We sell home therapy equipment online and already have a small air pump unit. We now need a pneumatic hand rehabilitation glove for the left hand, to exercise stiff or weak hands after a stroke.

1. Volume and cost: 20,000 a year, at a factory cost of about 28 US dollars without pump and hose.
2. Movement: powered both ways, all digits together. From a flat hand it closes at least 60 degrees at the knuckles, 70 at the middle joints and 45 at the end joints; for the thumb, 45 and 50.
3. Load: count a digit's weight and stiffness as 0.1 kg at each fingertip and 0.2 kg at the thumb's tip.
4. Air: our pump gives -60 to +100 kPa at 4 to 8 L/min through one soft hose of 4 mm bore. The glove must survive 150 kPa. A closing stroke may take 5 seconds at the lower flow.
5. Fit: one size, since wrong sizes are our commonest return. Wrists of 160 to 180 mm girth; index fingers of 85 to 100 mm from knuckle to tip. A helper must be able to get a clenched hand in.
6. Mass: 160 g at most, without the hose.
7. Safety: the wearer can free the hand with the other hand alone, without tools. Nothing hard lies against the skin.
8. Life: 100,000 strokes, with sweat and wiping with a damp cloth.
9. Parcel: ships ready to wear in a carton of 300 x 200 x 160 mm inside, and survives a 1 m drop in it.
10. Returns: our repair desk can replace a leaking part in ten minutes with hand tools and no sewing.

**Design reasoning**

**What a stiff finger asks for**

1. **The worst joint is the middle finger's knuckle with the hand flat.** The glove holds that fingertip up to 121 mm from the knuckle, so 0.1 kg needs 0.98 N x 0.121 m = 0.12 N m. The thumb's tip lies 72 mm out and needs 1.96 N x 0.072 m = 0.14 N m.

2. **Bellows do the work.** Fifteen small cylinders at even 10 g each would take 150 g of the 160 g. Soft moulded silicone fingers push well, but vacuum flattens them before they pull a hand open. A folded bellows is light, pushes under pressure and pulls under vacuum.

3. **One bellows to a joint, with a rigid station between.** A single long bellows would arch away from the finger. Index, middle and ring finger get three each and the little finger two. The wearer's own joints are the hinges.

**Fitting the force between neighbouring fingers**

4. **The crests are 18 mm across.** The finger strips leave the wrap 21 mm apart, which leaves 3 mm between bellows. The mean diameter, to the middle of the wall, is about 14.5 mm, so 100 kPa gives 165 mm² x 0.1 MPa = 16.5 N. At 11.5 mm over the cloth that is 0.19 N m before the folds' own stiffness.

5. **Ten folds at 3.3 mm pitch.** Joints are 41.5 mm apart and a station takes 19.5 mm, so the folds have 22 mm on a flat hand; they close up at 14 mm. They are blown in a 45 degree curve, near mid-stroke for the fingers' first two joints, so that their spring is shared between opening and closing.

6. **The thumb gets two chains, 20 mm apart.** One bellows holds an estimated 0.1 N m on the flat hand, less than the 0.14 N m needed; two hold 0.2 N m.

7. **Cost sets one bellows shape for all fifteen places.** Spacings to suit each finger bone would need several moulds. The price is that the last bellows sits about 12 mm past a typical end joint.

**Keeping thin necks tight and replaceable**

8. **Barb and clip.** A neck has a 7.6 mm bore and a 0.45 mm wall. An 8.4 mm barb stretches it by a tenth and seals it. Swollen to 9.3 mm there, it can't pass the shut clip's 8.4 mm ring. Glue would be cheaper, but the repair desk could not undo it.

9. **Seats sewn to the cloth.** Each station lies in open half-round cradles, so a chain lifts out once its clips are open: seven on a three-bellows finger. Grooved flanges at both ends of the foot take the bar tacks. The hard parts stay outside 2 mm of cloth.

**One size, and a hand that will not open**

10. **The palm stays open.** A closed glove would have to be pulled over clenched fingers. Here the back is laid on the hand, the fingertips go into pockets and the wrist is closed last.

11. **Long pockets instead of finger sizes.** The index pocket ends 113 mm from the knuckle and is closed all round from about 67 mm. An 85 mm finger still lies 18 mm inside the closed part.

12. **A strip of stretch neoprene to each digit.** Each digit bends by itself, and its strip carries the bellows' thrust back. Index, middle and ring strips are joined side by side up to the crotch.

13. **A loop-faced wrist wrap.** Its tongue slides under a hooked flap. As drawn it is about 200 mm round inside and pulls tighter from there.

**Air from one hose**

14. **One circuit, no valves.** All digits move together, so valves on the hand would only add cost and mass. A manifold over the wrist splits the air into four finger tubes and a one-piece Y for the thumb. It hangs on its tubes, which yield in a drop where a bracket would not.

15. **Small bores are enough.** The narrowest, at the inlet, is 2.1 mm, or 3.5 mm². At 8 L/min the air runs at 38 m/s there, a velocity head of about 0.9 kPa.

16. **The hose is the emergency release.** It pushes onto a plain barb. Pulled off, it vents the glove, which goes slack.

**How each family is made at 20,000 gloves a year**

- Bellows (15): extrusion blown in polyether TPU, 95 Shore A, which stretches with little set and stands moisture. The die gap is programmed, thick for the folds and thin for the necks, and the parison is laid along the curve.
- Seats (21): injection moulded in PA6. Slots run out through the foot so that the mould reaches under pin and tooth without slides.
- Clips (36), couplers (9), nipples (6) and plugs (6): injection moulded in acetal. The clips are flat profiles and need no slides.
- Manifold body and lid: injection moulded in ABS, which welds ultrasonically.
- Thumb Y: silicone, moulded over three cores.
- Wrap, five strips, tab and hook patches: die-cut. Pockets: stretch cloth set over a heated pad.
- Bought: 7 x 4 silicone tube, 20 mm elastic webbing and polyester thread.

**Order of assembly: sew first, air last**

1. Stitch the index and ring strips to the middle one; tack the seats on; sew the pockets round them.
2. Zigzag the strips' tails onto the wrap; add the thumb strap and its tab.
3. Build each chain in a nest, from nipple to plug, fit its tube and test it for leaks.
4. Lay the chains into the cradles, press each clip onto its pin and swing it shut.
5. Weld and test the manifold, and push it into the tubes.

For a repair, a small blade between the cheeks frees each hook. The chain lifts out and its tube pulls off.

**Check against the brief**

1. Cost: not costed; parts, sewing and assembly have to be priced against the 28 dollars before release. One bellows shape, moulds without slides for seats and clips, die-cut cloth and no valves serve it.
2. Movement: laid out for 70, 80 and 50 degrees, and 50 and 60 for the thumb; to be tested. The fingers' end joints are in doubt: on a flat hand the folds reach 11 mm each way, so a joint 12 mm behind their middle lies under the rigid station. Whether it still gets its 45 degrees has to be worked out; if not, the last bellows needs a shorter spacing and its own mould. Missed at the little finger's end joint, which has no bellows. A third one of this shape has no room, since a station alone takes about the length of that finger's middle bone; we ask the buyer whether this joint may go unpowered, or whether a smaller chain is worth its own moulds.
3. Load: missed on a flat hand at the knuckles of the index, middle and ring fingers, 0.11 to 0.12 N m needed against an estimated 0.10. In the fist the middle joint needs 0.07 and gets an estimated 0.08, so it has no sure margin. Nor has the middle finger's knuckle half closed, which needs 0.10 and gets an estimated 0.10 to 0.16. The bellows must get a larger mean diameter, to give at least 0.12 N m on the flat hand; crests and roots have to be worked out together with the folds' stiffness, and wider crests take from the 3 mm between fingers and the 2 mm between the thumb's two chains. The thumb should hold its load. All torques are to be measured on a jointed hand form.
4. Air: the inlet barb suits the hose. 150 kPa is to be tested; the manifold's lid, 1.5 mm thick under its gate dimple, sees about 0.75 x 0.15 x (12.6 / 1.5)² = 8 MPa. In a stroke the bellows alone take about 170 mL of free air (94 mL at 2 bar absolute in the fist, less 52 mL at 0.4 bar on the flat hand), or 2.5 s at 67 mL/s. Pump flow falls with pressure, so this is to be tested. The drives are rated at 60 degrees per second: 80 degrees then take 1.3 s, and the bellows alone about 7.7 L/min. Necks, tubes and manifold hold about 17 mL more, which takes 17 x 1.6 = 27 mL of free air. That makes 2.9 s at the lower flow, but about 8.9 L/min at the rated speed, more than this pump gives. The rating has yet to come down to 45, which needs about 6.6 L/min and leaves some for the hose.
5. Fit: finger length met. The largest wrist is met; the smallest, and getting a clenched hand in, are to be tested.
6. Mass: not shown yet. The estimate of 150 g is only 6% under the limit, with all cloth counted at 0.5 g/cm³, so the cloths have to be weighed. The bellows are 31 g of it. Crests and roots a tenth wider would add about 31 x 0.21 = 6 g and leave 4 g, so the wider bellows has to be weighed again.
7. Safety: every seat stands on cloth, met. The manifold hangs over the cuff; whether it stays off the bare forearm as the arm turns is to be tested, and so is freeing the hand one-handed: pulling off the hose, opening flap and tab, and drawing the fingers out of their pockets.
8. Life: to be tested. The folds' roots may strain by 40 to 50%, and the wall needs checking on first articles. That strain has to be set against the TPU's fatigue data before the design is released; if it is too high, the roots need a larger radius or a thinner wall. The parts list names TPU for the bellows, since the cheaper LDPE would take a set at that strain.
9. Parcel: about 230 x 175 x 140 mm, met. The drop is to be tested.
10. Repair: no sewing needed, met. The ten minutes are to be timed.

The model that follows still has the 18 mm bellows, and two of them on the little finger. It can't be released until the wider bellows is drawn and its strain set against the fatigue data, the glove is costed, the end joints' spacing is settled and the buyer has answered on the little finger.

design.py (build123d, millimetres) builds the pieces and their assembly, and ends with product, the parts list, where each made piece names the folder of its shop programs. Its other words: bodies: what moves as one, the first standing still; joins: how the copies of a body hold; joints: a tree, each at 0 in the pose drawn; order: each copy with the way it comes from, and how far; show: about six seconds of the product at work; stands: false if it is held, hung or bolted down; slings: cloth or cord fast to two bodies; yearly: how many are made in a year; spec: the ratings, loads, sizes and flows of such a product; drives: what moves each axis; tools: tool points with their payload. Part 1 of 2:

FILE: design.py
"""Pneumatic hand rehabilitation glove, left hand, empty and half closed, fingertips up.

Six chains of bellows stand on seats that are sewn to the back of a cloth glove. Air from the wrist
manifold lengthens them and closes the hand; vacuum shortens them and opens it.
In every seat, clip and cloth strip x runs toward the fingertips, y to the left, z away from the skin.
"""

import functools
import math
from collections import namedtuple

from build123d import *


# ---- bellows: blown in polyether TPU, 95 Shore A (45 MPa)
FOLDS, PITCH, CREST_D, CREST_RADIUS, FLANK_ANGLE = 10, 3.3, 18, 0.7, 18
ROOT_D, ROOT_RADIUS, BELLOWS_WALL = 12, 0.25, 0.45  # the folds close up at a pitch of 1.4
HOLLOW_D, HOLLOW_RADIUS, PASSAGE_D = 17, 0.28, ROOT_D - 2 * BELLOWS_WALL  # inside the crests and the roots
CURVE = 45
CURVE_RADIUS = FOLDS * PITCH / math.radians(CURVE)
NECK_D, NECK_LENGTH = 8.5, 9.25
NECK_BORE = NECK_D - 2 * BELLOWS_WALL
MOUTH_SLOPE = 1 / math.tan(math.radians(118 / 2))  # the drill that cuts a neck to length leaves a lead-in
BEAD_D, BEAD_FLANK = 9.4, 0.3
BEADS = ((0.7, 2.5), (5.8, 7))  # from the last fold; the barb, the clip and its cradle lie between the two

# ---- coupler, nipple and plug
FLANGE = 1
STATION = 2 * NECK_LENGTH + FLANGE  # the rigid length between two bellows
SPIGOT_D, SPIGOT_BARB_D, SPIGOT_BARB_AT, SPIGOT_LENGTH = NECK_BORE + 0.1, 8.4, 6.3, 8.3  # the barb stretches the neck by a tenth just ahead of the clip, and seals there
COUPLER_BORE, PLUG_FLOOR = 5.4, 1.3
HOSE_SHANK_D, HOSE_BARB_D, HOSE_BARB_AT, HOSE_SPIGOT_LENGTH, HOSE_SPIGOT_BORE = 5.4, 6, 4, 6.5, 3  # for 7 x 4 tube
OUTLET_BARB_AT, OUTLET_LENGTH = 6, 8.5
BARB_LAND = 0.4  # a barb seals on this band, and has no knife edge to cut a thin neck
LEAD_IN = 0.5
DRAFT = 1

# ---- seats and clips
AXIS_HEIGHT = 11.5  # the chain's centre line over the cloth
CRADLE_AT, TUBE_CRADLE_AT, CRADLE_WIDTH = 5.3, -2.3, 2.4
CRADLE_D, TUBE_CRADLE_D = 8.6, 7.5  # a neck swells to 8.6 on its spigot, a tube to 7.9
CHEEK, CHEEK_BORE = 1, 10  # a cheek at each side of a cradle guides the clip, shields its hook and braces the foot
PIN_AT, PIN_D, BOSS_D = (6.4, 1.2), 1.5, 2.4  # the hinge, at the left
LIP_DEPTH, LIP_OUT = 0.9, 5.6
TOOTH_ROOT, TOOTH_DEPTH, TOOTH_RAKE = 4.8, 2.4, 10  # the catch, at the right; its rake draws the hook in
POST_WIDTH, POST_WALL, DECK_DEPTH, DRAIN_D = 6.4, 1.1, 5.8, 2  # the hollow post drains through its deck
END_WALL_AT, END_WALL = 1.4, 1.6
FOOT_WIDTH, FOOT_THICKNESS, FOOT_RADIUS = 16, 1.4, 2.5
SEWING_FLANGE, TACK_AT = 7, 4.5  # the foot runs out this far under each bellows, and is bar tacked this far from the nearest wall
TACK_LENGTH, TIP_TACK_LENGTH, TACK_GROOVE, TACK_WEB = 13, 9, 2, 0.6  # the needle goes through the floor of a groove, in which the thread lies
CLIP_WIDTH, CLIP_BAND, EYE_D = 2.2, 1.3, 4
CLIP_SQUEEZE, CLIP_GAP, CLIP_PLAY = 0.1, 0.3, 0.05  # shut, it pinches the neck behind the barb with 10 to 20 N
EYE_MOUTH, CLIP_LEG, HOOK_LENGTH = 1.3, 1.4, 1.8
LATCH_WIDTH, LATCH_HEIGHT, LATCH_RADIUS, LATCH_BLEND = 3.4, 3.6, 1.3, 0.6

# ---- manifold and tubes
MANIFOLD_WIDTH, MANIFOLD_LENGTH, MANIFOLD_RADIUS, MANIFOLD_EDGE = 54, 17, 3, 0.8
MANIFOLD_HEIGHT, MANIFOLD_WALL, LID_THICKNESS, LID_RIM, LID_TONGUE, LID_PLAY = 12, 2.2, 2, 1.3, 1.6, 0.1
RIDGE_HEIGHT, RIDGE_BASE, RIDGE_ANGLE = 0.4, 0.7, 30  # the lid's energy director; the lid is drawn standing on it, before it melts
DIMPLE_D, DIMPLE_DEPTH = 5, 0.5  # in the lid's back; the stub of its gate lies in it, clear of the rebate and the skin
OUTLETS, OUTLET_PITCH, SPIGOT_ROOT = 5, 10, 0.5
INLET_SHANK_D, INLET_BARB_D, INLET_BARB_AT, INLET_LENGTH, INLET_BORE = 4.8, 5.4, 4.5, 8, 2.5  # for a supply hose of 4 mm bore
MANIFOLD_PLACE = (-23.5, 57, 19.5, 7, 16, 9)  # x, y, z, heading, rise and roll
TUBE_D, TUBE_BORE, TUBE_END_D, TUBE_END_BORE = 7, 4, 7.9, 5.3  # the ends are drawn as they swell over their barbs
FORK_D, BRANCH_DS = 8, (TUBE_D, 7.4, 7.6)  # the thumb's Y: its stem, inner arm and outer arm
BRANCH_BORES, BRANCH_END_BORES = (TUBE_BORE, 4.2, 4.4), (4.5, 4.7, 4.7)  # as moulded: the ends stretch by a quarter to a third over their barbs
BRANCH_END_DS = (TUBE_END_D, 7.5, 7.5)  # as moulded: on their nipples the arms swell to the size of the tubes, whose clips they share
FORK = (28.5, 24, 72.5)
TUBE_WAYS = {  # the points that each tube passes between manifold and chain
    "little": ((-41, 53, 60), (-43.5, 53, 86), (-51, 48, 108.5)),
    "ring": ((-32, 49, 56.5), (-36.5, 44, 85)),
    "middle": ((-19.5, 45, 57.5), (-17.5, 36, 85.5)),
    "index": ((-7, 44, 53.5), (-1.5, 35, 76.5)),
    "thumb": ((4.5, 43, 46.5), (17, 33, 61)),
    "inner thumb": ((27.5, 20.5, 83.5),),
    "outer thumb": ((38, 20.5, 74),),
}

# ---- cloth
WRAP, KNIT, LYCRA, HOOK_TAPE = 2, 2, 1, 1  # thicknesses; the knit is faced neoprene, with its least stretch along the fingers: it puckers as the hand opens and gives a twelfth in the fist
Fold = namedtuple("Fold", "x y way angle radius")  # a point of its middle line, the way across it, and how far it turns toward the skin
HAND_PLACE = (-13, 37, 124, 8, 30, 19)  # on the back of the hand, behind the middle finger's knuckle
WRIST_ANGLE = 12  # from the fingers to the arm
FINGER_PITCH, FINGER_SPLAY, THUMB_PITCH = 21, 5, 20  # where the strips leave the wrap
KNUCKLES_AT, MIDDLE_AHEAD = (-21, -5), 4.5  # the middle finger stands ahead of its neighbours, so that its pocket's seams pass over theirs
LITTLE_SETBACK, LITTLE_SPLAY = 6, 2  # from the ring finger
THUMB_AT = (-33, -57, -27)  # x, y and heading
Digit = namedtuple("Digit", "bellows lift lead curl")
DIGITS = {  # angles: its cloth rises off the wrap, curves on to the first seat, and curves past the tip seat to suit the finger's length
    "index": Digit(3, 28, 13, 0),
    "middle": Digit(3, 28, 20, 9),
    "ring": Digit(3, 28, 13, 0),
    "little": Digit(2, 10, 23, 20),
    "thumb": Digit(2, 0, 22, 0),
}
CHAINS = {  # each chain's digit, and its offset to the left
    "index": ("index", 0),
    "middle": ("middle", 0),
    "ring": ("ring", 0),
    "little": ("little", 0),
    "inner thumb": ("thumb", THUMB_PITCH / 2),
    "outer thumb": ("thumb", -THUMB_PITCH / 2),
}
TAIL_LAP, LIFT_RADIUS = 10, 6  # each strip lies this far on the wrap
CROTCH_AT, FLARE, FLARE_RADIUS = 56, 8, 5  # neighbouring fingers part this far from the wrap; a strip widens for its pocket over this length
POCKET_STITCH, SEAM_ALLOWANCE = FOOT_WIDTH / 2 + 2, 6  # the pocket's seam runs this far from the chain, clear of the seats
POCKET_HALF = POCKET_STITCH + SEAM_ALLOWANCE
POCKET_RIM, POCKET_BEND = SEAM_ALLOWANCE + 1.5, 1.2  # from the cut edge to the room for the finger
POCKET_TIP = 17  # the straight end of strip and pocket
Pocket = namedtuple("Pocket", "between depth sweep")  # the pitch of the chains that it spans, its depth, and the angle that it runs back along the curve
FINGER_POCKET, THUMB_POCKET = Pocket(0, 15, 58), Pocket(THUMB_PITCH, 13, 42)
# The wrap runs round the hand through these corners of its outer face, each y, z, a radius and a slant: down the
# little finger's side, across the palm, and up behind the thumb to a tongue that lies under the flap's hooks
HAND_DEPTH, CUFF_TAPER = 38, 16
WRAP_SECTION = ((59, 0, 2, CUFF_TAPER), (66, -HAND_DEPTH, 6, CUFF_TAPER), (-40, -HAND_DEPTH, 8, 0), (-40, -WRAP - HOOK_TAPE, 6, 0))
TONGUE_FRONT, TONGUE_BACK, TONGUE_END, PALM_FRONT = -70, -112, 2, -50
FLAP_HOOK = (36, 24, 3)  # length, width and corner
FLAP_HOOK_AT = ((TONGUE_FRONT + TONGUE_BACK) / 2, -19)
STITCH_PITCH, STITCH_WIDTH, STITCH_LENGTH, THREAD = 3, 3, 18, 0.4  # the width and length are those of the zigzag seam across each strip's tail
TAB_AT = (-15, -39.5, -28)  # on the wrap: x, y and heading
TAB_OUTLINE = ((-6, -4.5, 4), (24, -10), (42, -10, 1), (42, 10, 1), (24, 10), (-6, 4.5, 4))
TAB_HOOK_OUTLINE = ((-4, -4, 3), (24, -9), (29, -9, 1), (29, 9, 1), (24, 9), (-4, 4, 3))
STRAP_WIDTH, STRAP_AT, STRAP_RADIUS, RIB_PITCH, RIB_HEIGHT = 20, 30, 4, 2, 0.2
STRAP_REACH, STRAP_SLOPE, STRAP_PALM_LENGTH = 21, 45, 78  # to its corner in the thumb's web, down from there, and along the palm


# ---- where things lie
def placed(x, y, z, heading, rise, roll):
    """A frame whose x points up, turned to the right by heading, tipped toward -y by rise and rolled to the left."""
    return Pos(x, y, z) * Location(Plane((0, 0, 0), x_dir=(0, 0, 1), z_dir=(0, -1, 0))) * Rot(Z=-heading) * Rot(Y=-rise) * Rot(X=-roll)


def spot(frame, x=0, y=0, z=0):
    return (frame * Pos(x, y, z)).position


def way(frame, x=0, y=0, z=0):
    return spot(frame, x, y, z) - frame.position


def along_bellows(share):
    """The frame on a bellows' centre line, that share of its folded length ahead of the middle."""
    return Pos(Z=-CURVE_RADIUS) * Rot(Y=CURVE * share) * Pos(Z=CURVE_RADIUS)


def fold_width(fold, thickness):
    return math.radians(abs(fold.angle)) * (fold.radius + thickness / 2)


def fold_reach(fold, thickness):
    """How far a fold's outer face runs from where it leaves the flat to its sharp corner."""
    return (fold.radius + thickness * (fold.angle > 0)) * math.tan(math.radians(abs(fold.angle)) / 2)


def fold_frame(fold):
    return Pos(fold.x, fold.y) * Rot(Z=fold.way)


def over(fold, thickness, share=1.0):
    """What a fold does to the flat cloth that lies beyond that share of its width."""
    width, centre = fold_width(fold, thickness), -fold.radius - thickness if fold.angle > 0 else fold.radius
    return fold_frame(fold) * Pos(-width / 2, 0, centre) * Rot(Y=fold.angle * share) * Pos(width / 2 - width * share, 0, -centre) * fold_frame(fold).inverse()


def folds_through(corners, thickness):
    """The folds that lead cloth from the origin toward +y through corners, and then toward +y again; and for each facet, the frame of the flat pattern."""
    points = [Vector(0, y, z) for y, z, *_ in corners]
    folds, facets = [], [Location()]
    for point, after, (*_, radius, slant) in zip(points, [*points[1:], points[-1] + (0, 1, 0)], corners):
        line = facets[-1].inverse() * Pos(point) * Rot(Z=slant)
        across = Pos(line.position) * Rot(Z=90 - way(line, x=1).get_signed_angle(Vector(1, 0), Vector(0, 0, 1)))
        ahead = spot(across.inverse() * facets[-1].inverse(), *after)
        fold = Fold(0, 0, across.orientation.Z, math.degrees(math.atan2(-ahead.Z, ahead.X)), radius)
        middle = spot(across, fold_width(fold, thickness) / 2 - fold_reach(fold, thickness))
        folds.append(fold._replace(x=middle.X, y=middle.Y))
        facets.append(facets[-1] * over(folds[-1], thickness))
    return folds, facets


STATION_RADIUS = CURVE_RADIUS + STATION / 2 / math.tan(math.radians(CURVE) / 2)  # a chain's stations lie on this circle
KNIT_RADIUS = STATION_RADIUS - AXIS_HEIGHT  # and the knit's outer face on this one


def round_knit(angle):
    """From one place on the curved knit to the place that far ahead."""
    return Pos(Z=-KNIT_RADIUS) * Rot(Y=angle) * Pos(Z=KNIT_RADIUS)


def knit_length(angle):
    return math.radians(angle) * (KNIT_RADIUS - KNIT / 2)


def lift_folds(digit):
    """The fold at the start of a finger's strip, by which it rises off the wrap."""
    fold = Fold(0, 0, 0, -DIGITS[digit].lift, LIFT_RADIUS)
    return [fold._replace(x=fold_width(fold, KNIT) / 2)] if fold.angle else []


def seat_x(digit, k):
    """How far along the flat strip its k-th seat stands; k may be any number."""
    return sum(2 * fold.x + KNIT for fold in lift_folds(digit)) + knit_length(DIGITS[digit].lead + CURVE * k)


def curve_start(digit):
    return seat_x(digit, -DIGITS[digit].lead / CURVE)


def curve_end(digit):
    return seat_x(digit, DIGITS[digit].bellows + DIGITS[digit].curl / CURVE)


def on_strip(digit, x):
    """The frame on a strip's outer face, that far along its curve from the wrap."""
    frame = Location()
    for fold in lift_folds(digit):
        frame *= over(fold, KNIT)
    return frame * Pos(X=curve_start(digit)) * round_knit((x - curve_start(digit)) / knit_length(1))


def knit_under(digit, k):
    """The frame on the knit's outer face, under a digit's k-th station."""
    return ROOTS[digit] * on_strip(digit, seat_x(digit, k))


HAND = placed(*HAND_PLACE)
WRIST = HAND * Rot(Z=WRIST_ANGLE)
ROOTS = {  # where each strip leaves the wrap
    digit: HAND * Pos(*KNUCKLES_AT, KNIT) * Pos(Y=side * FINGER_PITCH / 2) * Rot(Z=side * FINGER_SPLAY) * Pos(Y=side * FINGER_PITCH / 2)
    for digit, side in (("index", -1), ("middle", 0), ("ring", 1))
}
ROOTS["middle"] *= Pos(X=MIDDLE_AHEAD)
ROOTS["little"] = ROOTS["ring"] * Pos(-LITTLE_SETBACK, FINGER_PITCH) * Rot(Z=LITTLE_SPLAY)
ROOTS["thumb"] = HAND * Pos(*THUMB_AT[:2], KNIT) * Rot(Z=THUMB_AT[2])
STATIONS = {chain: [knit_under(digit, k) * Pos(0, offset, AXIS_HEIGHT) for k in range(DIGITS[digit].bellows + 1)] for chain, (digit, offset) in CHAINS.items()}
MANIFOLD = placed(*MANIFOLD_PLACE)
OUTLET_Y = [OUTLET_PITCH * ((OUTLETS - 1) / 2 - k) for k in range(OUTLETS)]  # little finger to thumb
OUTLET = {digit: MANIFOLD * Pos(MANIFOLD_LENGTH / 2, y) for digit, y in zip(("little", "ring", "middle", "index", "thumb"), OUTLET_Y)}


def to_knee(depth):
    """From a station to the middle of the joint ahead of it, measured that far under the centre line."""
    return (STATION_RADIUS - depth) * math.tan(math.radians(CURVE) / 2)


# ---- flat patterns: corners x, y and perhaps a radius
WRAP_FOLDS, (_, _, PALM, _, TONGUE) = folds_through(WRAP_SECTION, WRAP)


def unrolled(facet, z, *corners):
    """Corners on a level facet of the wrap, as they lie in its flat pattern."""
    return [(*(round(v, 1) for v in tuple(spot(facet.inverse(), x, y, z))[:2]), *radius) for x, y, *radius in corners]


WRAP_OUTLINE = (
    (-57, -72.5, 3), (-136, -40, 7), (-128, -24), (-122, -9), (-115, 19),  # flap and cuff
    *unrolled(PALM, -HAND_DEPTH, (TONGUE_BACK, 30)),
    *unrolled(TONGUE, -WRAP - HOOK_TAPE, (TONGUE_BACK, TONGUE_END, 5), (TONGUE_FRONT, TONGUE_END, 5)),
    *unrolled(PALM, -HAND_DEPTH, (TONGUE_FRONT, -26), (PALM_FRONT, 10, 20), (PALM_FRONT, 44)),
    (-17, 49), (-12, 20), (-10, -22, 10), (18, -46, 5), (9, -63, 5), (-27.5, -36, 3),  # knuckles, the land for the tab, and the way for the thumb
)


def side_seam(digit):
    """The edge along which two fingers' strips are butted and blind stitched, from the tail to the crotch."""
    ahead = MIDDLE_AHEAD * (digit == "middle")
    reach = ((-TAIL_LAP - ahead, -TAIL_LAP), (CROTCH_AT - ahead, ahead + on_strip(digit, CROTCH_AT - ahead).position.X))
    return [(x, round(FINGER_PITCH / 2 + out * math.tan(math.radians(FINGER_SPLAY) / 2), 1)) for x, out in reach]


def free_edge(margin):
    """A straight edge, that far outside the seats' feet."""
    return [(-TAIL_LAP, FOOT_WIDTH / 2 + margin)]


def strip_outline(digit, right, left, pocket=FINGER_POCKET):
    """A digit's cloth from the wrap to the tip. Right and left are its edges up to the pocket, measured out from the nearest chain."""
    mouth = curve_end(digit) - knit_length(pocket.sweep)
    pocket_edge = [(mouth, POCKET_HALF), (curve_end(digit) + POCKET_TIP, POCKET_HALF, POCKET_HALF - LEAD_IN)]
    edges = [(*edge, (mouth - FLARE, edge[-1][1], FLARE_RADIUS), *pocket_edge) for edge in (right, left)]
    right, left = ([(round(x, 1), side * (y + pocket.between / 2), *radius) for x, y, *radius in edge] for side, edge in zip((-1, 1), edges))
    return right + left[::-1]


STRIPS = {
    "index": strip_outline("index", free_edge(3), side_seam("index")),
    "middle": strip_outline("middle", side_seam("middle"), side_seam("middle")),
    "ring": strip_outline("ring", side_seam("ring"), free_edge(2)),
    "little": strip_outline("little", free_edge(2), free_edge(1)),
    "thumb": strip_outline("thumb", free_edge(1), free_edge(1), THUMB_POCKET),
}


# ---- bellows
def turned(outline):
    with BuildPart() as part:
        with BuildSketch():
            Polygon(*outline, align=None)
        revolve(axis=Axis.X)
    return part.part


def flipped(points):
    return [(-x, r) for x, r in points[::-1]]


def shoulder(diameter, radius):
    """Where the round of a crest, or with a negative radius that of a root, runs into its flank."""
    lean = math.radians(FLANK_ANGLE)
    return abs(radius) * math.cos(lean), diameter / 2 - radius * (1 - math.sin(lean))


def rim(diameter, radius):
    """The rounded ring between two flanks."""
    x, r = shoulder(diameter, radius)
    with BuildPart() as ring:
        with BuildSketch():
            with BuildLine():
                ThreePointArc((-x, r), (0, diameter / 2), (x, r))
                Polyline((x, r), (x, 0), (-x, 0), (-x, r))
            make_face()
        revolve(axis=Axis.X)
    return ring.part


NECKS = (along_bellows(-0.5) * Rot(Z=180), along_bellows(0.5))  # x points out of the bellows


def corrugated(crest, root, neck):
    """Crests and roots in turn along the curve, the flanks between them, and a neck at each end."""
    frames, turns = [along_bellows(k / (2 * FOLDS) - 0.5) for k in range(2 * FOLDS + 1)], [root, crest] * FOLDS + [root]
    x, r = shoulder(*root)
    cone = (-x + (r - neck[0][1]) * math.tan(math.radians(FLANK_ANGLE)), neck[0][1])
    pieces = [frame * rim(*turn) for frame, turn in zip(frames[1:-1], turns[1:-1])]
    pieces += [frame * turned([(-x, 0), (-x, r), cone, *neck, (neck[-1][0], 0)]) for frame in NECKS]
    for k in range(2 * FOLDS):
        ends = [(frames[k + n], side, *shoulder(*turns[k + n])) for n, side in enumerate((1, -1))]
        pieces.append(Solid.make_loft([frame * Wire.make_circle(r, Plane.YZ.offset(side * x)) for frame, side, x, r in ends], ruled=True))
    with BuildPart() as body:
        add(pieces)
    return body.part


def beaded(wall=0):
    """The outline of a neck's two beads, that far under the skin."""
    shift = wall * math.tan(math.atan2(BEAD_D - NECK_D, 2 * BEAD_FLANK) / 2)
    low, high, outline = NECK_D / 2 - wall, BEAD_D / 2 - wall, []
    for start, end in BEADS:
        outline += [(start + shift, low), (start + shift + BEAD_FLANK, high), (end - shift - BEAD_FLANK, high), (end - shift, low)]
    return outline


def bellows_skin(past=0):
    """The outside: V folds, and beaded necks that run that far past their ends."""
    return corrugated((CREST_D, CREST_RADIUS), (ROOT_D, -ROOT_RADIUS), [*beaded(), (NECK_LENGTH + past, NECK_D / 2)])


def make_bellows():
    mouth = [(NECK_LENGTH + out * MOUTH_SLOPE, NECK_D / 2 + out) for out in (-BELLOWS_WALL, LEAD_IN)]
    room = corrugated((HOLLOW_D, HOLLOW_RADIUS), (PASSAGE_D, -ROOT_RADIUS - BELLOWS_WALL), [*beaded(BELLOWS_WALL), *mouth])
    with BuildPart() as part:
        add(bellows_skin())
        add(room, mode=Mode.SUBTRACT)
    return part.part


# ---- coupler, nipple and plug
def barbed(shank, barb, at, length, start=0.0):
    """The outline of a spigot along x: shank, barb, its land and the lead-in."""
    return [(start, shank / 2), (start + at, shank / 2), (start + at, barb / 2), (start + at + BARB_LAND, barb / 2), (start + length, shank / 2 - LEAD_IN / 2)]


def tapered(diameter, length):
    """The radius of a cored bore, that far in from its mouth."""
    return diameter / 2 - length * math.tan(math.radians(DRAFT))


NECK_SPIGOT = [(FLANGE / 2, NECK_D / 2), *barbed(SPIGOT_D, SPIGOT_BARB_D, SPIGOT_BARB_AT, SPIGOT_LENGTH, FLANGE / 2)]
TUBE_SPIGOT = [(FLANGE / 2, NECK_D / 2), *barbed(HOSE_SHANK_D, HOSE_BARB_D, HOSE_BARB_AT, HOSE_SPIGOT_LENGTH, FLANGE / 2)]
SPIGOT_END, TUBE_SPIGOT_END = NECK_SPIGOT[-1][0], TUBE_SPIGOT[-1][0]
COUPLER_HOLLOW = [(0, tapered(COUPLER_BORE, SPIGOT_END)), (SPIGOT_END, COUPLER_BORE / 2)]
NIPPLE_HOLLOW = [(-TUBE_SPIGOT_END, HOSE_SPIGOT_BORE / 2), (0, tapered(HOSE_SPIGOT_BORE, TUBE_SPIGOT_END)), (FLANGE, COUPLER_HOLLOW[0][1]), COUPLER_HOLLOW[1]]
PLUG_HOLLOW = [(PLUG_FLOOR - SPIGOT_END, 0), (PLUG_FLOOR - SPIGOT_END, tapered(COUPLER_BORE, SPIGOT_END)), (FLANGE / 2, COUPLER_BORE / 2)]


def make_coupler():
    return turned([*flipped(COUPLER_HOLLOW), COUPLER_HOLLOW[1], *NECK_SPIGOT[::-1], *flipped(NECK_SPIGOT)[::-1]])


def make_inlet_nipple():
    return turned([*NIPPLE_HOLLOW, *NECK_SPIGOT[::-1], *flipped(TUBE_SPIGOT)[::-1]])


def make_tip_plug():
    return turned([(-SPIGOT_END, 0), *PLUG_HOLLOW, NECK_SPIGOT[0], *flipped(NECK_SPIGOT)[::-1]])


# ---- seats and clips
CRADLES = {"inlet": (TUBE_CRADLE_AT, CRADLE_AT), "middle": (-CRADLE_AT, CRADLE_AT), "tip": (-CRADLE_AT,)}
YOKE_LENGTH, YOKE_HALF, SEAT_DEPTH = CRADLE_WIDTH + 2 * CHEEK, PIN_AT[0] + BOSS_D / 2, AXIS_HEIGHT + 3
TOOTH_TIP = (-LIP_OUT, -TOOTH_DEPTH - (LIP_OUT - TOOTH_ROOT) * math.tan(math.radians(TOOTH_RAKE)))
LEAN = math.tan(math.radians(DRAFT))


def seat_ends(kind):
    return CRADLES[kind][0] - YOKE_LENGTH / 2, END_WALL_AT + END_WALL / 2 if kind == "tip" else CRADLES[kind][-1] + YOKE_LENGTH / 2


def under_seat(kind, lift=0):
    """All that lies under a seat, up to that height over the knit; past a tip seat's middle the knit runs straight."""
    with BuildPart() as room:
        with BuildSketch(Plane.XZ):
            with Locations((0, -STATION_RADIUS)):
                Circle(KNIT_RADIUS + lift)
                if kind == "tip":
                    Rectangle(KNIT_RADIUS, KNIT_RADIUS + lift, align=Align.MIN)
        extrude(amount=2 * FOOT_WIDTH, both=True)
    return room.part


def yoke(bore):
    """A cradle between two cheeks, with the hinge pin at its left and the catch's tooth at its right."""
    (pin_y, pin_z), inner, base = PIN_AT, CHEEK_BORE / 2, YOKE_HALF + SEAT_DEPTH * LEAN
    left = [(base, -SEAT_DEPTH), (YOKE_HALF, pin_z), (pin_y - BOSS_D / 2, pin_z), (inner, -LIP_DEPTH)]
    right = [(-inner, -LIP_DEPTH), (-inner - LEAD_IN, 0), (-YOKE_HALF, 0), (-base, -SEAT_DEPTH)]
    with BuildPart() as part:
        with BuildSketch(Plane.YZ):
            Polygon(*left, *right, align=None)
            with Locations(PIN_AT):
                Circle(BOSS_D / 2)
        extrude(amount=YOKE_LENGTH, both=True)
        with BuildSketch(Plane.XZ):
            with Locations((0, -SEAT_DEPTH)):
                Trapezoid(YOKE_LENGTH + 2 * SEAT_DEPTH * LEAN, 2 * SEAT_DEPTH, 90 - DRAFT, align=(Align.CENTER, Align.MIN))
        extrude(amount=FOOT_WIDTH, both=True, mode=Mode.INTERSECT)
        Cylinder(bore / 2, 2 * YOKE_LENGTH, rotation=(0, 90, 0), mode=Mode.SUBTRACT)
        with Locations(*[(side * (CRADLE_WIDTH / 2 + CHEEK), 0, 0) for side in (1, -1)]):  # room for the beads
            Cylinder(inner, 2 * CHEEK, rotation=(0, 90, 0), mode=Mode.SUBTRACT)
    return part.part


def clip_way():
    """The slot between two cheeks, all round the cradle; it widens by its draft and runs out through the foot, where the mould reaches under pin and tooth."""
    post = [(POST_WIDTH / 2, -SEAT_DEPTH), (POST_WIDTH / 2, -DECK_DEPTH)]
    lips = [(LIP_OUT, -DECK_DEPTH), (LIP_OUT, -LIP_DEPTH), (-LIP_OUT + LEAD_IN, -LIP_DEPTH), (-LIP_OUT, -LIP_DEPTH - LEAD_IN), TOOTH_TIP, (-TOOTH_ROOT, -TOOTH_DEPTH), (-TOOTH_ROOT, -DECK_DEPTH)]
    with BuildPart() as slot:
        with BuildSketch(Plane.YZ):
            Rectangle(2 * FOOT_WIDTH, 2 * SEAT_DEPTH)
            Polygon(*post, *lips, *flipped(post), align=None, mode=Mode.SUBTRACT)
            with Locations(PIN_AT):
                Circle(PIN_D / 2, mode=Mode.SUBTRACT)
        extrude(amount=CRADLE_WIDTH, both=True)
        with BuildSketch(Plane.XZ):
            wall = [(CRADLE_WIDTH / 2, SEAT_DEPTH), (CRADLE_WIDTH / 2, TOOTH_TIP[1]), (CRADLE_WIDTH / 2 + (SEAT_DEPTH + TOOTH_TIP[1]) * LEAN, -SEAT_DEPTH)]
            Polygon(*wall, *flipped(wall), align=None)
        extrude(amount=FOOT_WIDTH, both=True, mode=Mode.INTERSECT)
    return slot.part


def seat(kind):
    """A foot that follows the knit, with an open sewing flange at each end; a hollow post; and a yoke for each neck or tube."""
    first, last = seat_ends(kind)
    middle, length = (first + last) / 2, last - first
    with BuildPart() as part:
        with BuildSketch(Plane.XY.offset(-SEAT_DEPTH)) as foot:
            with Locations((middle, 0)):
                Rectangle(length + 2 * SEWING_FLANGE, FOOT_WIDTH)
            rear, front = foot.vertices().group_by(Axis.X)
            fillet(rear, FOOT_RADIUS)
            fillet(front, FOOT_WIDTH / 2 - LEAD_IN if kind == "tip" else FOOT_RADIUS)
        extrude(amount=SEAT_DEPTH)
        add(under_seat(kind, FOOT_THICKNESS), mode=Mode.INTERSECT)
        for x in (first - TACK_AT, last + TACK_AT):
            straight = kind == "tip" and x > 0
            place = Pos(X=x) if straight else round_knit(math.degrees(math.asin(x / KNIT_RADIUS)))
            with BuildSketch(Plane(Pos(Z=-AXIS_HEIGHT) * place).offset(TACK_WEB)):
                SlotOverall(TIP_TACK_LENGTH if straight else TACK_LENGTH, TACK_GROOVE, rotation=90)
            extrude(amount=FOOT_THICKNESS, taper=-20, mode=Mode.SUBTRACT)
        with Locations((middle, 0, -SEAT_DEPTH)):
            Box(length, POST_WIDTH, SEAT_DEPTH - DECK_DEPTH, align=(Align.CENTER, Align.CENTER, Align.MIN))
        for x in CRADLES[kind]:
            add(Pos(X=x) * yoke(TUBE_CRADLE_D if x == TUBE_CRADLE_AT else CRADLE_D))
            add(Pos(X=x) * clip_way(), mode=Mode.SUBTRACT)
        if kind == "tip":
            with BuildSketch(Plane.XY.offset(-DECK_DEPTH)):
                with Locations((END_WALL_AT, 0)):
                    Rectangle(END_WALL, POST_WIDTH)
            extrude(amount=DECK_DEPTH, taper=DRAFT)
        with BuildSketch(Plane.XY.offset(-SEAT_DEPTH)):
            with Locations((middle, 0)):
                RectangleRounded(length - 2 * POST_WALL, POST_WIDTH - 2 * POST_WALL, POST_WALL / 2)
        extrude(amount=SEAT_DEPTH - DECK_DEPTH - POST_WALL, taper=DRAFT, mode=Mode.SUBTRACT)
        with Locations((middle + POST_WALL * (kind == "tip"), 0, -DECK_DEPTH)):
            Cylinder(DRAIN_D / 2, 3 * POST_WALL, mode=Mode.SUBTRACT)
        add(under_seat(kind), mode=Mode.SUBTRACT)
    return part.part


def make_inlet_seat():
    return seat("inlet")


def make_middle_seat():
    return seat("middle")


def make_tip_seat():  # its end wall backs the plug against the air
    return seat("tip")


def clip(cradle):
    """A band over a neck or tube. Its eye snaps on the seat's pin, and a push on the thumb pad latches its hook under the tooth; a small blade between the cheeks frees it."""
    radius, end, inner = cradle / 2 - CLIP_SQUEEZE, CLIP_GAP - LIP_DEPTH, -LIP_OUT - 2 * CLIP_PLAY
    catch, nose = TOOTH_TIP[1] - CLIP_PLAY, (-TOOTH_ROOT - CLIP_PLAY, -TOOTH_DEPTH - CLIP_PLAY)
    outer, tip = inner - CLIP_LEG, catch - HOOK_LENGTH
    with BuildPart() as part:
        with BuildSketch(Plane.YZ) as profile:
            Circle(radius + CLIP_BAND)
            Polygon((0, 0), (-LIP_OUT, end), (-FOOT_WIDTH, end), (0, -FOOT_WIDTH), PIN_AT, align=None, mode=Mode.SUBTRACT)
            with Locations(PIN_AT):
                Circle(EYE_D / 2)
            Polygon((0, 0), PIN_AT, (PIN_AT[0], PIN_AT[1] + EYE_D / 2), (0, radius + CLIP_BAND / 2), align=None)
            with Locations((outer - LEAD_IN, end + LIP_DEPTH)):
                RectangleRounded(LATCH_WIDTH, LATCH_HEIGHT, LATCH_RADIUS, align=Align.MIN)
            Polygon((0, end), (inner, end), (inner, catch), nose, (nose[0], nose[1] - CLIP_GAP), (inner - CLIP_GAP, tip), (outer, tip), (outer, LATCH_HEIGHT / 2), (0, LATCH_HEIGHT / 2), align=None)
            fillet([corner for corner in profile.vertices() if corner.X < 0 < corner.Y and math.isclose(corner.center().length, radius + CLIP_BAND)], LATCH_BLEND)
            Circle(radius, mode=Mode.SUBTRACT)
            with Locations(PIN_AT):
                Circle(PIN_D / 2 + CLIP_PLAY, mode=Mode.SUBTRACT)
                Rectangle(EYE_D, EYE_MOUTH, align=(Align.MIN, Align.CENTER), mode=Mode.SUBTRACT)
        extrude(amount=CLIP_WIDTH / 2, both=True)
    return part.part


def make_neck_clip():
    return clip(CRADLE_D)


def make_tube_clip():
    return clip(TUBE_CRADLE_D)


# ---- manifold
BODY_BACK, REBATE = -MANIFOLD_HEIGHT / 2, LID_THICKNESS + RIDGE_HEIGHT
LID_LENGTH, LID_WIDTH, LID_RADIUS = MANIFOLD_LENGTH - 2 * LID_RIM, MANIFOLD_WIDTH - 2 * LID_RIM, MANIFOLD_RADIUS - LID_RIM
PORTS = [(Pos(MANIFOLD_LENGTH / 2, y), (HOSE_SHANK_D, HOSE_BARB_D, OUTLET_BARB_AT, OUTLET_LENGTH), HOSE_SPIGOT_BORE) for y in OUTLET_Y]
PORTS.append((Pos(X=-MANIFOLD_LENGTH / 2) * Rot(Z=180), (INLET_SHANK_D, INLET_BARB_D, INLET_BARB_AT, INLET_LENGTH), INLET_BORE))


def manifold_chamber():
    """The air chamber, and the rebate that the lid is welded into."""
    with BuildPart() as room:
        with BuildSketch(Plane.XY.offset(BODY_BACK)):
            RectangleRounded(LID_LENGTH + 2 * LID_PLAY, LID_WIDTH + 2 * LID_PLAY, LID_RADIUS + LID_PLAY)
        extrude(amount=REBATE)
        with BuildSketch(Plane.XY.offset(BODY_BACK + REBATE)):
            RectangleRounded(MANIFOLD_LENGTH - 2 * MANIFOLD_WALL, MANIFOLD_WIDTH - 2 * MANIFOLD_WALL, MANIFOLD_RADIUS - MANIFOLD_WALL / 2)
        extrude(amount=MANIFOLD_HEIGHT - MANIFOLD_WALL - REBATE, taper=DRAFT)
        fillet(room.edges().group_by(Axis.Z)[-1], MANIFOLD_EDGE)
    return room.part


def port_bore(frame, spigot, bore):
    length, inward = spigot[-1], MANIFOLD_WALL + LEAD_IN
    return frame * turned([(-inward, 0), (length, 0), (length, bore / 2), (-inward, tapered(bore, length + inward))])


def make_manifold_body():
    with BuildPart() as part:
        with BuildSketch():
            RectangleRounded(MANIFOLD_LENGTH, MANIFOLD_WIDTH, MANIFOLD_RADIUS)
        extrude(amount=MANIFOLD_HEIGHT / 2, both=True, taper=DRAFT)
        fillet(part.edges().group_by(Axis.Z)[-1], MANIFOLD_EDGE)
        for frame, spigot, _ in PORTS:
            root = [(SPIGOT_ROOT, spigot[0] / 2), (0, spigot[0] / 2 + SPIGOT_ROOT), (-1, spigot[0] / 2 + SPIGOT_ROOT), (-1, 0)]
            add(frame * turned([(spigot[-1], 0), *barbed(*spigot)[:0:-1], *root]))
        add(manifold_chamber(), mode=Mode.SUBTRACT)
        add([port_bore(*port) for port in PORTS], mode=Mode.SUBTRACT)
    return part.part


def make_manifold_lid():
    length, width = MANIFOLD_LENGTH - 2 * (MANIFOLD_WALL + LID_PLAY), MANIFOLD_WIDTH - 2 * (MANIFOLD_WALL + LID_PLAY)
    with BuildPart() as part:
        with BuildSketch():
            RectangleRounded(LID_LENGTH, LID_WIDTH, LID_RADIUS)
        extrude(amount=LID_THICKNESS)
        with BuildSketch(Plane.XY.offset(LID_THICKNESS)):
            RectangleRounded(length, width, LID_RADIUS)
            RectangleRounded(length - 2 * LID_RIM, width - 2 * LID_RIM, LID_RADIUS - LID_RIM, mode=Mode.SUBTRACT)
        extrude(amount=LID_TONGUE)
        chamfer(part.faces().sort_by(Axis.Z)[-1].outer_wire().edges(), CLIP_GAP)
        with BuildSketch(Plane.XY.offset(LID_THICKNESS)):
            for inset, mode in ((LID_PLAY, Mode.ADD), (LID_PLAY + RIDGE_BASE, Mode.SUBTRACT)):
                RectangleRounded(LID_LENGTH - 2 * inset, LID_WIDTH - 2 * inset, LID_RADIUS - inset, mode=mode)
        extrude(amount=RIDGE_HEIGHT, taper=RIDGE_ANGLE)
        with BuildSketch():
            Circle(DIMPLE_D / 2)
        extrude(amount=DIMPLE_DEPTH, taper=45, mode=Mode.SUBTRACT)
    return part.part


# ---- tubes
def hose(start, through, end, diameter, end_diameter, held=(True, True), past=0.0):
    """A round body from one frame through points to another; a held end is straight and swollen over its barb."""
    straight = [OUTLET_LENGTH if held[0] else 0, HOSE_BARB_AT + FLANGE if held[1] else 0]
    first, last = start * Pos(X=straight[0]), end * Pos(X=-straight[1])
    path = Edge.make_spline([first.position, *map(Vector, through), last.position], [way(first, x=1), way(last, x=1)])
    steps, side, sections = max(round(path.length / 4), 5), way(start, z=1), []
    for k in range(steps + 1):
        ahead = path % (k / steps)
        side = (side - ahead * side.dot(ahead)).normalized()
        swollen = k == 0 and held[0] or k == steps and held[1]
        sections.append(Face(Wire.make_circle((end_diameter if swollen else diameter) / 2, Plane(path @ (k / steps), side, ahead))))
    with BuildPart() as body:
        loft(sections)
        for section, length, frame, sign in zip((sections[0], sections[-1]), straight, (start, end), (-1, 1)):
            if length:
                extrude(section, length + past, dir=way(frame, x=sign))
    return body.part


def tube_end(digit):
    return STATIONS[digit][0] * Pos(X=-FLANGE / 2)


def tube(digit):
    run = OUTLET[digit], TUBE_WAYS[digit], tube_end(digit)
    with BuildPart() as part:
        add(hose(*run, TUBE_D, TUBE_END_D))
        add(hose(*run, TUBE_BORE, TUBE_END_BORE, past=1), mode=Mode.SUBTRACT)
    return part.part


def make_index_tube():
    return tube("index")


def make_middle_tube():
    return tube("middle")


def make_ring_tube():
    return tube("ring")


def make_little_tube():
    return tube("little")


def branch_arms(diameters, end_diameters, past=0.0):
    """The stem and the two arms of the thumb's Y, which meet at the fork."""
    fork = lambda direction: Location(Plane(FORK, direction, Vector(direction).cross(Vector(1, 0, 0))))
    stem = TUBE_WAYS["thumb"]
    arms = [hose(OUTLET["thumb"], stem, fork(Vector(FORK) - Vector(stem[-1])), diameters[0], end_diameters[0], (True, False), past)]
    for digit, diameter, end_diameter in zip(("inner thumb", "outer thumb"), diameters[1:], end_diameters[1:]):
        arms.append(hose(fork(Vector(TUBE_WAYS[digit][0]) - Vector(FORK)), TUBE_WAYS[digit], tube_end(digit), diameter, end_diameter, (False, True), past))
    return arms


@functools.cache
def branch_skin():
    with BuildPart() as skin:
        with Locations(FORK):
            Sphere(FORK_D / 2)
        add(branch_arms(BRANCH_DS, BRANCH_END_DS))
    return skin.part


def branch_bores(past):
    """The ball at the fork, and the three bores, which run past the ends."""
    return [Pos(FORK) * Solid.make_sphere((FORK_D - TUBE_D + TUBE_BORE) / 2), *branch_arms(BRANCH_BORES, BRANCH_END_BORES, past)]


def make_thumb_branch():
    with BuildPart() as part:
        add(branch_skin())
        add(branch_bores(past=1), mode=Mode.SUBTRACT)
    return part.part


# ---- cloth: each piece is a flat pattern, its folds and its thickness
def blank(outline):
    with BuildSketch() as flat:
        with BuildLine():
            Polyline(*[corner[:2] for corner in outline], close=True)
        make_face()
        for x, y, radius in (corner for corner in outline if len(corner) == 3):
            fillet(flat.vertices().sort_by_distance((x, y, 0))[0], radius)
    return flat.face()


def rolled(face, fold, thickness):
    """The cloth inside a fold: for each stretch between two corners of its outline, its cross sections."""
    half, outline = fold_width(fold, thickness) / 2, (fold_frame(fold).inverse() * face).outer_wire()
    marks = sorted({-half, half, *(round(corner.X, 2) for corner in outline.vertices() if abs(corner.X) < half - 0.3)})
    points = [edge @ (k / steps) for edge in outline.order_edges() for steps in [1 if edge.geom_type == GeomType.LINE else 16] for k in range(steps)]
    for start, end in zip(marks, marks[1:]):
        sections, steps = [], max(round((end - start) / 6), 4)
        for x in (start + (end - start) * k / steps for k in range(steps + 1)):
            ys = [a.Y + (b.Y - a.Y) * (x - a.X) / (b.X - a.X) for a, b in zip(points, points[1:] + points[:1]) if (a.X < x) != (b.X < x)]
            edge = Wire.make_polygon([(x, min(ys), 0), (x, max(ys), 0), (x, max(ys), -thickness), (x, min(ys), -thickness)])
            sections.append(over(fold, thickness, (x + half) / (2 * half)) * fold_frame(fold) * Face(edge))
        yield sections


def draped(outline, wings, thickness):
    """Flat cloth laid over its folds. Each wing is a row of folds outward from the facet that stays at z = 0."""

    def facet(past, before):
        face = blank_face
        for fold, side in [(f, 1) for f in past] + [(f, -1) for f in before]:
            edge = fold_frame(fold) * Pos(X=side * fold_width(fold, thickness) / 2)
            face = face.split(Plane(edge.position, z_dir=way(edge, x=side)))
        return face

    blank_face = blank(outline)
    with BuildPart() as cloth:
        extrude(facet([], [wing[0] for wing in wings]), thickness, dir=(0, 0, -1))
        for wing in wings:
            frame = Location()
            for k, fold in enumerate(wing):
                for sections in rolled(blank_face, fold, thickness):
                    loft([frame * section for section in sections])
                frame *= over(fold, thickness)
                extrude(frame * facet([fold], wing[k + 1 : k + 2]), thickness, dir=way(frame, z=-1))
    return cloth.part


def strip_pattern(digit):
    """The knit under a digit's chains: flat on the wrap, curved along the finger and straight at the tip."""
    first, last = curve_start(digit), curve_end(digit)
    curve = Fold((first + last) / 2, 0, 0, (last - first) / knit_length(1), KNIT_RADIUS - KNIT)
    return STRIPS[digit], [[*lift_folds(digit), curve]], KNIT


def make_index_back():
    return draped(*strip_pattern("index"))


def make_middle_back():
    return draped(*strip_pattern("middle"))


def make_ring_back():
    return draped(*strip_pattern("ring"))


def make_little_back():
    return draped(*strip_pattern("little"))


def make_thumb_back():
    return draped(*strip_pattern("thumb"))


def wrap_pattern():
    return WRAP_OUTLINE, [WRAP_FOLDS], WRAP


def make_wrist_wrap():
    return draped(*wrap_pattern())


def make_zigzag_stitching():
    """The thread that sews a strip's tail on the wrap: a zigzag, which goes down through the knit at each turn."""
    turns = [Vector(-STITCH_WIDTH * (k % 2), (STITCH_PITCH * k - STITCH_LENGTH) / 2) for k in range(2 * STITCH_LENGTH // STITCH_PITCH + 1)]
    with BuildPart() as thread:
        with BuildSketch():
            Polygon(*turns, *(turn - (2 * THREAD, 0) for turn in turns[::-1]), align=None)
        extrude(amount=THREAD, dir=(0, 0, 1))
        with BuildSketch():
            with Locations(*(turn - (THREAD, 0) for turn in turns[1:-1])):
                Circle(THREAD / 3)
        extrude(amount=-KNIT)
    return thread.part


def make_blind_stitching():
    """The thread inside the butt seam between two fingers' strips."""
    turns = [on_strip("index", x) * Pos(Z=0 if k % 2 else THREAD - KNIT) for k, x in enumerate(range(0, CROTCH_AT, STITCH_PITCH))]
    outline = [spot(turn) for turn in turns] + [spot(turn, z=-THREAD) for turn in turns[::-1]]
    with BuildPart() as thread:
        with BuildSketch(Plane.XZ):
            Polygon(*((corner.X, corner.Z) for corner in outline), align=None)
        extrude(amount=THREAD / 2, both=True)
    return thread.part


# ---- pockets: at the tip the flange lies on z = 0; behind that it follows the curved knit
POCKET_AXIS = Axis((0, 0, KNIT_RADIUS - KNIT), (0, 1, 0))


def pocket_plan(kind, inset=0):
    """The outline of the flange at a pocket's tip, or a line that far inside it."""
    half, end, radius = POCKET_HALF + kind.between / 2 - inset, POCKET_TIP - inset, POCKET_HALF - LEAD_IN - inset
    return blank([(0, -half), (end, -half, radius), (end, half, radius), (0, half)])


def pocket_room(kind, cloth=0):
    """The room for the fingertip, with that much cloth round it."""
    inset = POCKET_RIM - cloth
    size = pocket_plan(kind, inset).bounding_box().size
    with BuildPart() as tip:
        Box(size.X, size.Y, kind.depth - LYCRA + cloth, align=(Align.MIN, Align.CENTER, Align.MIN))
        fillet([edge for edge in tip.edges() if edge.center().X > 0.1 and edge.center().Z > 0.1], POCKET_HALF - LEAD_IN - inset)
    return tip.part


def pocket_rim(part, kind):
    """The edges where the cloth turns from the pocket into its flange."""
    room = pocket_plan(kind, POCKET_RIM - LYCRA / 2)
    return [edge for edge in part.edges() if edge.center().X > LEAD_IN and abs(edge.center().Z) < 0.1 and room.is_inside(edge @ 0.5)]


def drawn_back(tip, angle):
    """A fingertip's shape, carried back along the finger by that angle."""
    with BuildPart() as stall:
        add(tip)
        revolve(tip.faces().sort_by(Axis.X)[0], POCKET_AXIS, angle)
    return stall.part


def pocket(kind):
    """A stall for the last two bones of a digit; the mouth is cut aslant, so that the finger slides in and bends freely."""
    with BuildPart() as tip:
        extrude(pocket_plan(kind), LYCRA, dir=(0, 0, 1))
        add(pocket_room(kind, LYCRA))
        add(pocket_room(kind), mode=Mode.SUBTRACT)
        fillet(pocket_rim(tip, kind), POCKET_BEND)
    with BuildPart() as part:
        add(drawn_back(tip.part, kind.sweep))
        split(bisect_by=Plane.XY.offset(POCKET_AXIS.position.Z * (1 - math.cos(math.radians(kind.sweep - 1)))), keep=Keep.BOTTOM)
    return part.part


def make_finger_pocket():
    return pocket(FINGER_POCKET)


def make_thumb_pocket():
    return pocket(THUMB_POCKET)


def pocket_stitching(kind):
    """The thread of a pocket's seam: it lies on the strip, and at each stitch along the sides it goes down through knit and flange."""
    step = STITCH_PITCH / knit_length(1)
    stitches = int(kind.sweep / step) - 1
    with BuildPart() as thread:
        with BuildSketch(Plane.XY.offset(-KNIT)):
            add(pocket_plan(kind, SEAM_ALLOWANCE - THREAD))
            add(pocket_plan(kind, SEAM_ALLOWANCE + THREAD), mode=Mode.SUBTRACT)
        extrude(amount=THREAD, dir=(0, 0, -1))
        revolve(thread.faces().group_by(Axis.X)[0], POCKET_AXIS, stitches * step)
        with GridLocations(0, kind.between + 2 * POCKET_STITCH, 1, 2):
            with Locations((0, 0, -KNIT - THREAD / 2)):
                legs = Cylinder(THREAD / 3, KNIT + LYCRA, align=(Align.CENTER, Align.CENTER, Align.MIN), mode=Mode.PRIVATE)
        add([legs.rotate(POCKET_AXIS, (k + 0.5) * step) for k in range(stitches)])
    return thread.part


def make_finger_stitching():
    return pocket_stitching(FINGER_POCKET)


def make_thumb_stitching():
    return pocket_stitching(THUMB_POCKET)


def patch_pattern(length, width, radius):
    return [(x * length / 2, y * width / 2, radius) for x, y in ((-1, -1), (1, -1), (1, 1), (-1, 1))], [], HOOK_TAPE


def make_flap_hook_patch():
    return draped(*patch_pattern(*FLAP_HOOK))


def tab_hook_pattern():
    return TAB_HOOK_OUTLINE, [], HOOK_TAPE


def make_tab_hook_patch():
    return draped(*tab_hook_pattern())


def tab_pattern():
    return TAB_OUTLINE, [], KNIT


def make_strap_tab():
    return draped(*tab_pattern())


def make_web_strap():
    """Ribbed elastic that runs from under the tab through the thumb's web and back along the palm to the wrap."""
    drop = HAND_DEPTH + LYCRA
    heel = STRAP_REACH - drop / math.tan(math.radians(STRAP_SLOPE))
    ribs = round(STRAP_WIDTH / RIB_PITCH)
    with BuildPart() as strap:
        for thickness, width, places in ((LYCRA - 2 * RIB_HEIGHT, STRAP_WIDTH, [0]), (LYCRA, RIB_PITCH / 2, [RIB_PITCH * (k - (ribs - 1) / 2) for k in range(ribs)])):
            with BuildSketch(*[Plane.XZ.offset(y) for y in places]):
                with BuildLine():
                    FilletPolyline((0, 0), (STRAP_REACH, 0), (heel, -drop), (heel - STRAP_PALM_LENGTH, -drop), radius=STRAP_RADIUS)
                trace(line_width=thickness)
            extrude(amount=width / 2, both=True)
    return strap.part


TAB = WRIST * Pos(*TAB_AT[:2], HOOK_TAPE + KNIT) * Rot(Z=TAB_AT[2])
STRAP = TAB * Pos(STRAP_AT, 0, -KNIT - LYCRA / 2)


# ---- the copies: for each piece, where its copies lie and at which station of which chain
FINGERS = ("index", "middle", "ring", "little")
THUMB = ("inner thumb", "outer thumb")
STOPS = [(chain, k) for chain, frames in STATIONS.items() for k in range(len(frames))]
LINKS = [(chain, k) for chain, frames in STATIONS.items() for k in range(len(frames) - 1)]


def kind_of(chain, k):
    return "inlet" if k == 0 else "tip" if k == len(STATIONS[chain]) - 1 else "middle"


STOPS_OF = {kind: [stop for stop in STOPS if kind_of(*stop) == kind] for kind in CRADLES}

NECK_CLIPS = [(chain, k, x) for chain, k in STOPS for x in CRADLES[kind_of(chain, k)] if x != TUBE_CRADLE_AT]
POCKETS = {digit: ROOTS[digit] * on_strip(digit, curve_end(digit)) * Pos(Z=-KNIT) * Rot(X=180) for digit in DIGITS}
SEAMS = [ROOTS[digit] * Pos(-MIDDLE_AHEAD * (digit == "middle"), offset) for digit, offset in CHAINS.values()]
SIDE_SEAMS = {digit: ROOTS["middle"] * Pos(-MIDDLE_AHEAD / 2, side * FINGER_PITCH / 2) * Rot(Z=side * FINGER_SPLAY / 2) for digit, side in (("index", -1), ("ring", 1))}


def at_stations(piece, kind):
    return [STATIONS[chain][k] * piece for chain, k in STOPS_OF[kind]]


if __name__ == "__main__":
    bellows, neck_clip, finger_pocket = make_bellows(), make_neck_clip(), make_finger_pocket()
    zigzag, blind_stitching, finger_stitching = make_zigzag_stitching(), make_blind_stitching(), make_finger_stitching()
    assembly = Compound(children=[
        WRIST * make_wrist_wrap(),  # Wrist wrap-1
        WRIST * Pos(*FLAP_HOOK_AT, -WRAP) * make_flap_hook_patch(),  # Flap hook patch-1
        TAB * make_strap_tab(),  # Strap tab-1
        TAB * Pos(Z=-KNIT) * make_tab_hook_patch(),  # Tab hook patch-1
        STRAP * make_web_strap(),  # Web strap-1
        ROOTS["index"] * make_index_back(),  # Index back-1
        ROOTS["middle"] * make_middle_back(),  # Middle back-1
        ROOTS["ring"] * make_ring_back(),  # Ring back-1
        ROOTS["little"] * make_little_back(),  # Little back-1
        ROOTS["thumb"] * make_thumb_back(),  # Thumb back-1
        *[seam * zigzag for seam in SEAMS],  # Zigzag stitching
        *[seam * blind_stitching for seam in SIDE_SEAMS.values()],  # Blind stitching
        *[POCKETS[digit] * finger_pocket for digit in FINGERS],  # Finger pocket
        POCKETS["thumb"] * make_thumb_pocket(),  # Thumb pocket-1
        *[POCKETS[digit] * finger_stitching for digit in FINGERS],  # Finger stitching
        POCKETS["thumb"] * make_thumb_stitching(),  # Thumb stitching-1
        *at_stations(make_inlet_seat(), "inlet"),  # Inlet seat
        *at_stations(make_middle_seat(), "middle"),  # Middle seat
        *at_stations(make_tip_seat(), "tip"),  # Tip seat
        *at_stations(make_inlet_nipple(), "inlet"),  # Inlet nipple
        *at_stations(make_coupler(), "middle"),  # Coupler
        *at_stations(make_tip_plug(), "tip"),  # Tip plug
        *[STATIONS[chain][k] * Pos(X=STATION / 2) * along_bellows(0.5) * bellows for chain, k in LINKS],  # Bellows
        *[STATIONS[chain][k] * Pos(X=x) * neck_clip for chain, k, x in NECK_CLIPS],  # Neck clip
        *at_stations(Pos(X=TUBE_CRADLE_AT) * make_tube_clip(), "inlet"),  # Tube clip
        MANIFOLD * make_manifold_body(),  # Manifold body-1
        MANIFOLD * Pos(Z=BODY_BACK) * make_manifold_lid(),  # Manifold lid-1
        Location() * make_index_tube(),  # Index tube-1
        Location() * make_middle_tube(),  # Middle tube-1
        Location() * make_ring_tube(),  # Ring tube-1
        Location() * make_little_tube(),  # Little tube-1
        Location() * make_thumb_branch(),  # Thumb branch-1
    ])


# ---- the product
CORES = {"inlet": "Inlet nipple", "middle": "Coupler", "tip": "Tip plug"}


def made(name, material, finish, **more):
    return {name: {"folder": name.lower().replace(" ", "_"), "material": material, "finish": finish, **more}}


PIECES = {}
for name in ("Wrist wrap", "Flap hook patch", "Strap tab", "Tab hook patch"):
    PIECES |= made(name, "fabric", "#151517 fabric")
for name in (*(f"{digit.capitalize()} back" for digit in DIGITS), "Finger pocket", "Thumb pocket"):
    PIECES |= made(name, "fabric", "#1c1c23 fabric")
for kind, core in CORES.items():
    PIECES |= made(f"{kind.capitalize()} seat", "PA6", "#1e1e1e plastic") | made(core, "acetal (POM)", "#1e1e1e plastic")
PIECES |= made("Bellows", "TPU", "#242424 rubber", flexible=True)
for name in ("Neck clip", "Tube clip"):
    PIECES |= made(name, "acetal (POM)", "#1e1e1e plastic", flexible=True)
PIECES |= made("Manifold body", "ABS", "#2e2c2c plastic") | made("Manifold lid", "ABS", "#2e2c2c plastic")
PIECES |= made("Thumb branch", "silicone", "#222222 rubber")
for digit in FINGERS:
    PIECES[f"{digit.capitalize()} tube"] = {"bought": f"silicone tube {TUBE_D} x {TUBE_BORE}, cut to length", "material": "silicone", "finish": "#222222 rubber", "tube": TUBE_D}
PIECES["Web strap"] = {"bought": f"ribbed elastic webbing {STRAP_WIDTH} x {LYCRA}, hot cut to length", "material": "fabric", "finish": "#151517 fabric"}
for name in ("Zigzag stitching", "Blind stitching", "Finger stitching", "Thumb stitching"):
    PIECES[name] = {"bought": "polyester sewing thread, tex 70", "material": "fabric", "finish": "#0e0e12 fabric"}


def seat_at(chain, k):
    kind = kind_of(chain, k)
    return f"{kind.capitalize()} seat-{STOPS_OF[kind].index((chain, k)) + 1}"


def core_at(chain, k):
    kind = kind_of(chain, k)
    return f"{CORES[kind]}-{STOPS_OF[kind].index((chain, k)) + 1}"


def clips_at(chain, k):
    on_tube = [f"Tube clip-{STOPS_OF['inlet'].index((chain, k)) + 1}"] if k == 0 else []
    return on_tube + [f"Neck clip-{n}" for n, place in enumerate(NECK_CLIPS, 1) if place[:2] == (chain, k)]


def bellows_at(chain, k):
    return f"Bellows-{LINKS.index((chain, k)) + 1}"


def chains_of(digit):
    return [chain for chain in CHAINS if CHAINS[chain][0] == digit]


def back_of(digit):
    return f"{digit.capitalize()} back-1"


def pocket_of(digit):
    return f"Finger pocket-{FINGERS.index(digit) + 1}" if digit in FINGERS else "Thumb pocket-1"


def thread_of(digit):
    return pocket_of(digit).replace("pocket", "stitching")


def tube_to(chain):
    return "Thumb branch-1" if chain in THUMB else f"{chain.capitalize()} tube-1"


def listed(vector):
    return [round(v, 3) for v in vector]


# The axes are the wearer's thirteen joints, each square to its digit. The thumb's two chains have a hinge each, on one line
FINGER_JOINTS, THUMB_JOINTS = (("MCP", 70), ("PIP", 80), ("DIP", 50)), (("MCP", 50), ("IP", 60))  # with their flexion from a flat hand
HINGE_DEPTH = 15.5  # under the stations' centre line; about this axis the knit keeps its length as the hand opens flat
PRESSURE, PROOF_PRESSURE = 1, 1.5  # bar
SPEED = 60  # degrees per second; with necks, tubes and manifold this takes 8.9 L/min and the pump gives 8, so it has yet to come down to 45
# A bellows pushes with 16.5 N at +100 kPa and pulls with 9.6 N at -60 kPa; its folds take 0.35 to 0.6 N/mm of that. The thrust returns through
# the knit, and in the fist the folds arch 12 mm over their chord. This is left for the joint, in N m:
OPENING_TORQUE = 0.1  # on the flat hand, where it is least
CLOSING_TORQUE = {45: 0.16, 50: 0.15, 60: 0.13, 70: 0.1, 80: 0.08}  # at each flexion


def joint_of(chain, k):
    return (THUMB_JOINTS if chain in THUMB else FINGER_JOINTS)[k]


def joint_name(chain, k):
    return f"{chain} {joint_of(chain, k)[0]}"


def body_of(chain, k):
    """The body that carries a chain's k-th station."""
    return "wrist" if k == 0 else f"{chain} {'tip' if kind_of(chain, k) == 'tip' else ('first', 'second')[k - 1] + ' link'}"


def hinge(chain, k):
    at, axis = spot(STATIONS[chain][k], to_knee(HINGE_DEPTH), 0, -HINGE_DEPTH), way(STATIONS[chain][k], y=1)
    reach = [-CURVE, joint_of(chain, k)[1] - CURVE]
    return {"name": joint_name(chain, k), "type": "hinge", "on": body_of(chain, k), "moves": body_of(chain, k + 1), "at": listed(at), "axis": listed(axis), "range": reach, "flexes": bellows_at(chain, k)}


JOINTS = [hinge(*link) for link in LINKS]

# ---- what moves as one, and what holds it
BODIES = {"wrist": ["Wrist wrap-1"]}  # the manifold floats on its tubes but counts with the wrist, and each bellows, strip and pocket with one of the links that it spans
for chain, k in LINKS:
    BODIES[body_of(chain, k + 1)] = [seat_at(chain, k + 1), core_at(chain, k + 1), *clips_at(chain, k + 1), bellows_at(chain, k)]
for digit in DIGITS:
    chain, tip = chains_of(digit)[-1], DIGITS[digit].bellows
    BODIES[body_of(chain, tip - 1 if digit in FINGERS else tip)].append(back_of(digit))
    BODIES[body_of(chain, tip)] += [pocket_of(digit), thread_of(digit)]
SLINGS = [[back_of(digit), "wrist", body_of(chains_of(digit)[0], DIGITS[digit].bellows)] for digit in DIGITS]

# Hook tape holds the flap on the tongue and the tab on the wrap; neither is listed as a join
JOINS = [[copy, "Wrist wrap-1", "sew"] for copy in ("Flap hook patch-1", "Web strap-1", *map(back_of, DIGITS))]
JOINS += [["Tab hook patch-1", "Strap tab-1", "sew"], ["Strap tab-1", "Web strap-1", "sew"], ["Manifold lid-1", "Manifold body-1", "weld"]]
for digit in DIGITS:
    JOINS += [[pocket_of(digit), back_of(digit), "sew"], *([thread_of(digit), cloth, "sew"] for cloth in (pocket_of(digit), back_of(digit)))]
JOINS += [[f"Blind stitching-{n}", cloth, "sew"] for n, digit in enumerate(SIDE_SEAMS, 1) for cloth in (back_of(digit), back_of("middle"), "Wrist wrap-1")]
for n, (chain, (digit, _)) in enumerate(CHAINS.items(), 1):
    JOINS += [[f"Zigzag stitching-{n}", cloth, "sew"] for cloth in (back_of(digit), "Wrist wrap-1")]
    JOINS += [[tube_to(chain), core_at(chain, 0), "press"], [tube_to(chain), clips_at(chain, 0)[0], "clamp"]]
JOINS += [[tube, "Manifold body-1", "press"] for tube in dict.fromkeys(map(tube_to, CHAINS))]
for chain, k in LINKS:
    JOINS += [[bellows_at(chain, k), core_at(chain, end), "press"] for end in (k, k + 1)]
    JOINS += [[bellows_at(chain, k), clips_at(chain, k)[-1], "clamp"], [bellows_at(chain, k), clips_at(chain, k + 1)[0], "clamp"]]
for chain, k in STOPS:
    JOINS += [[seat_at(chain, k), back_of(CHAINS[chain][0]), "sew"], *([copy, seat_at(chain, k), "snap"] for copy in clips_at(chain, k))]
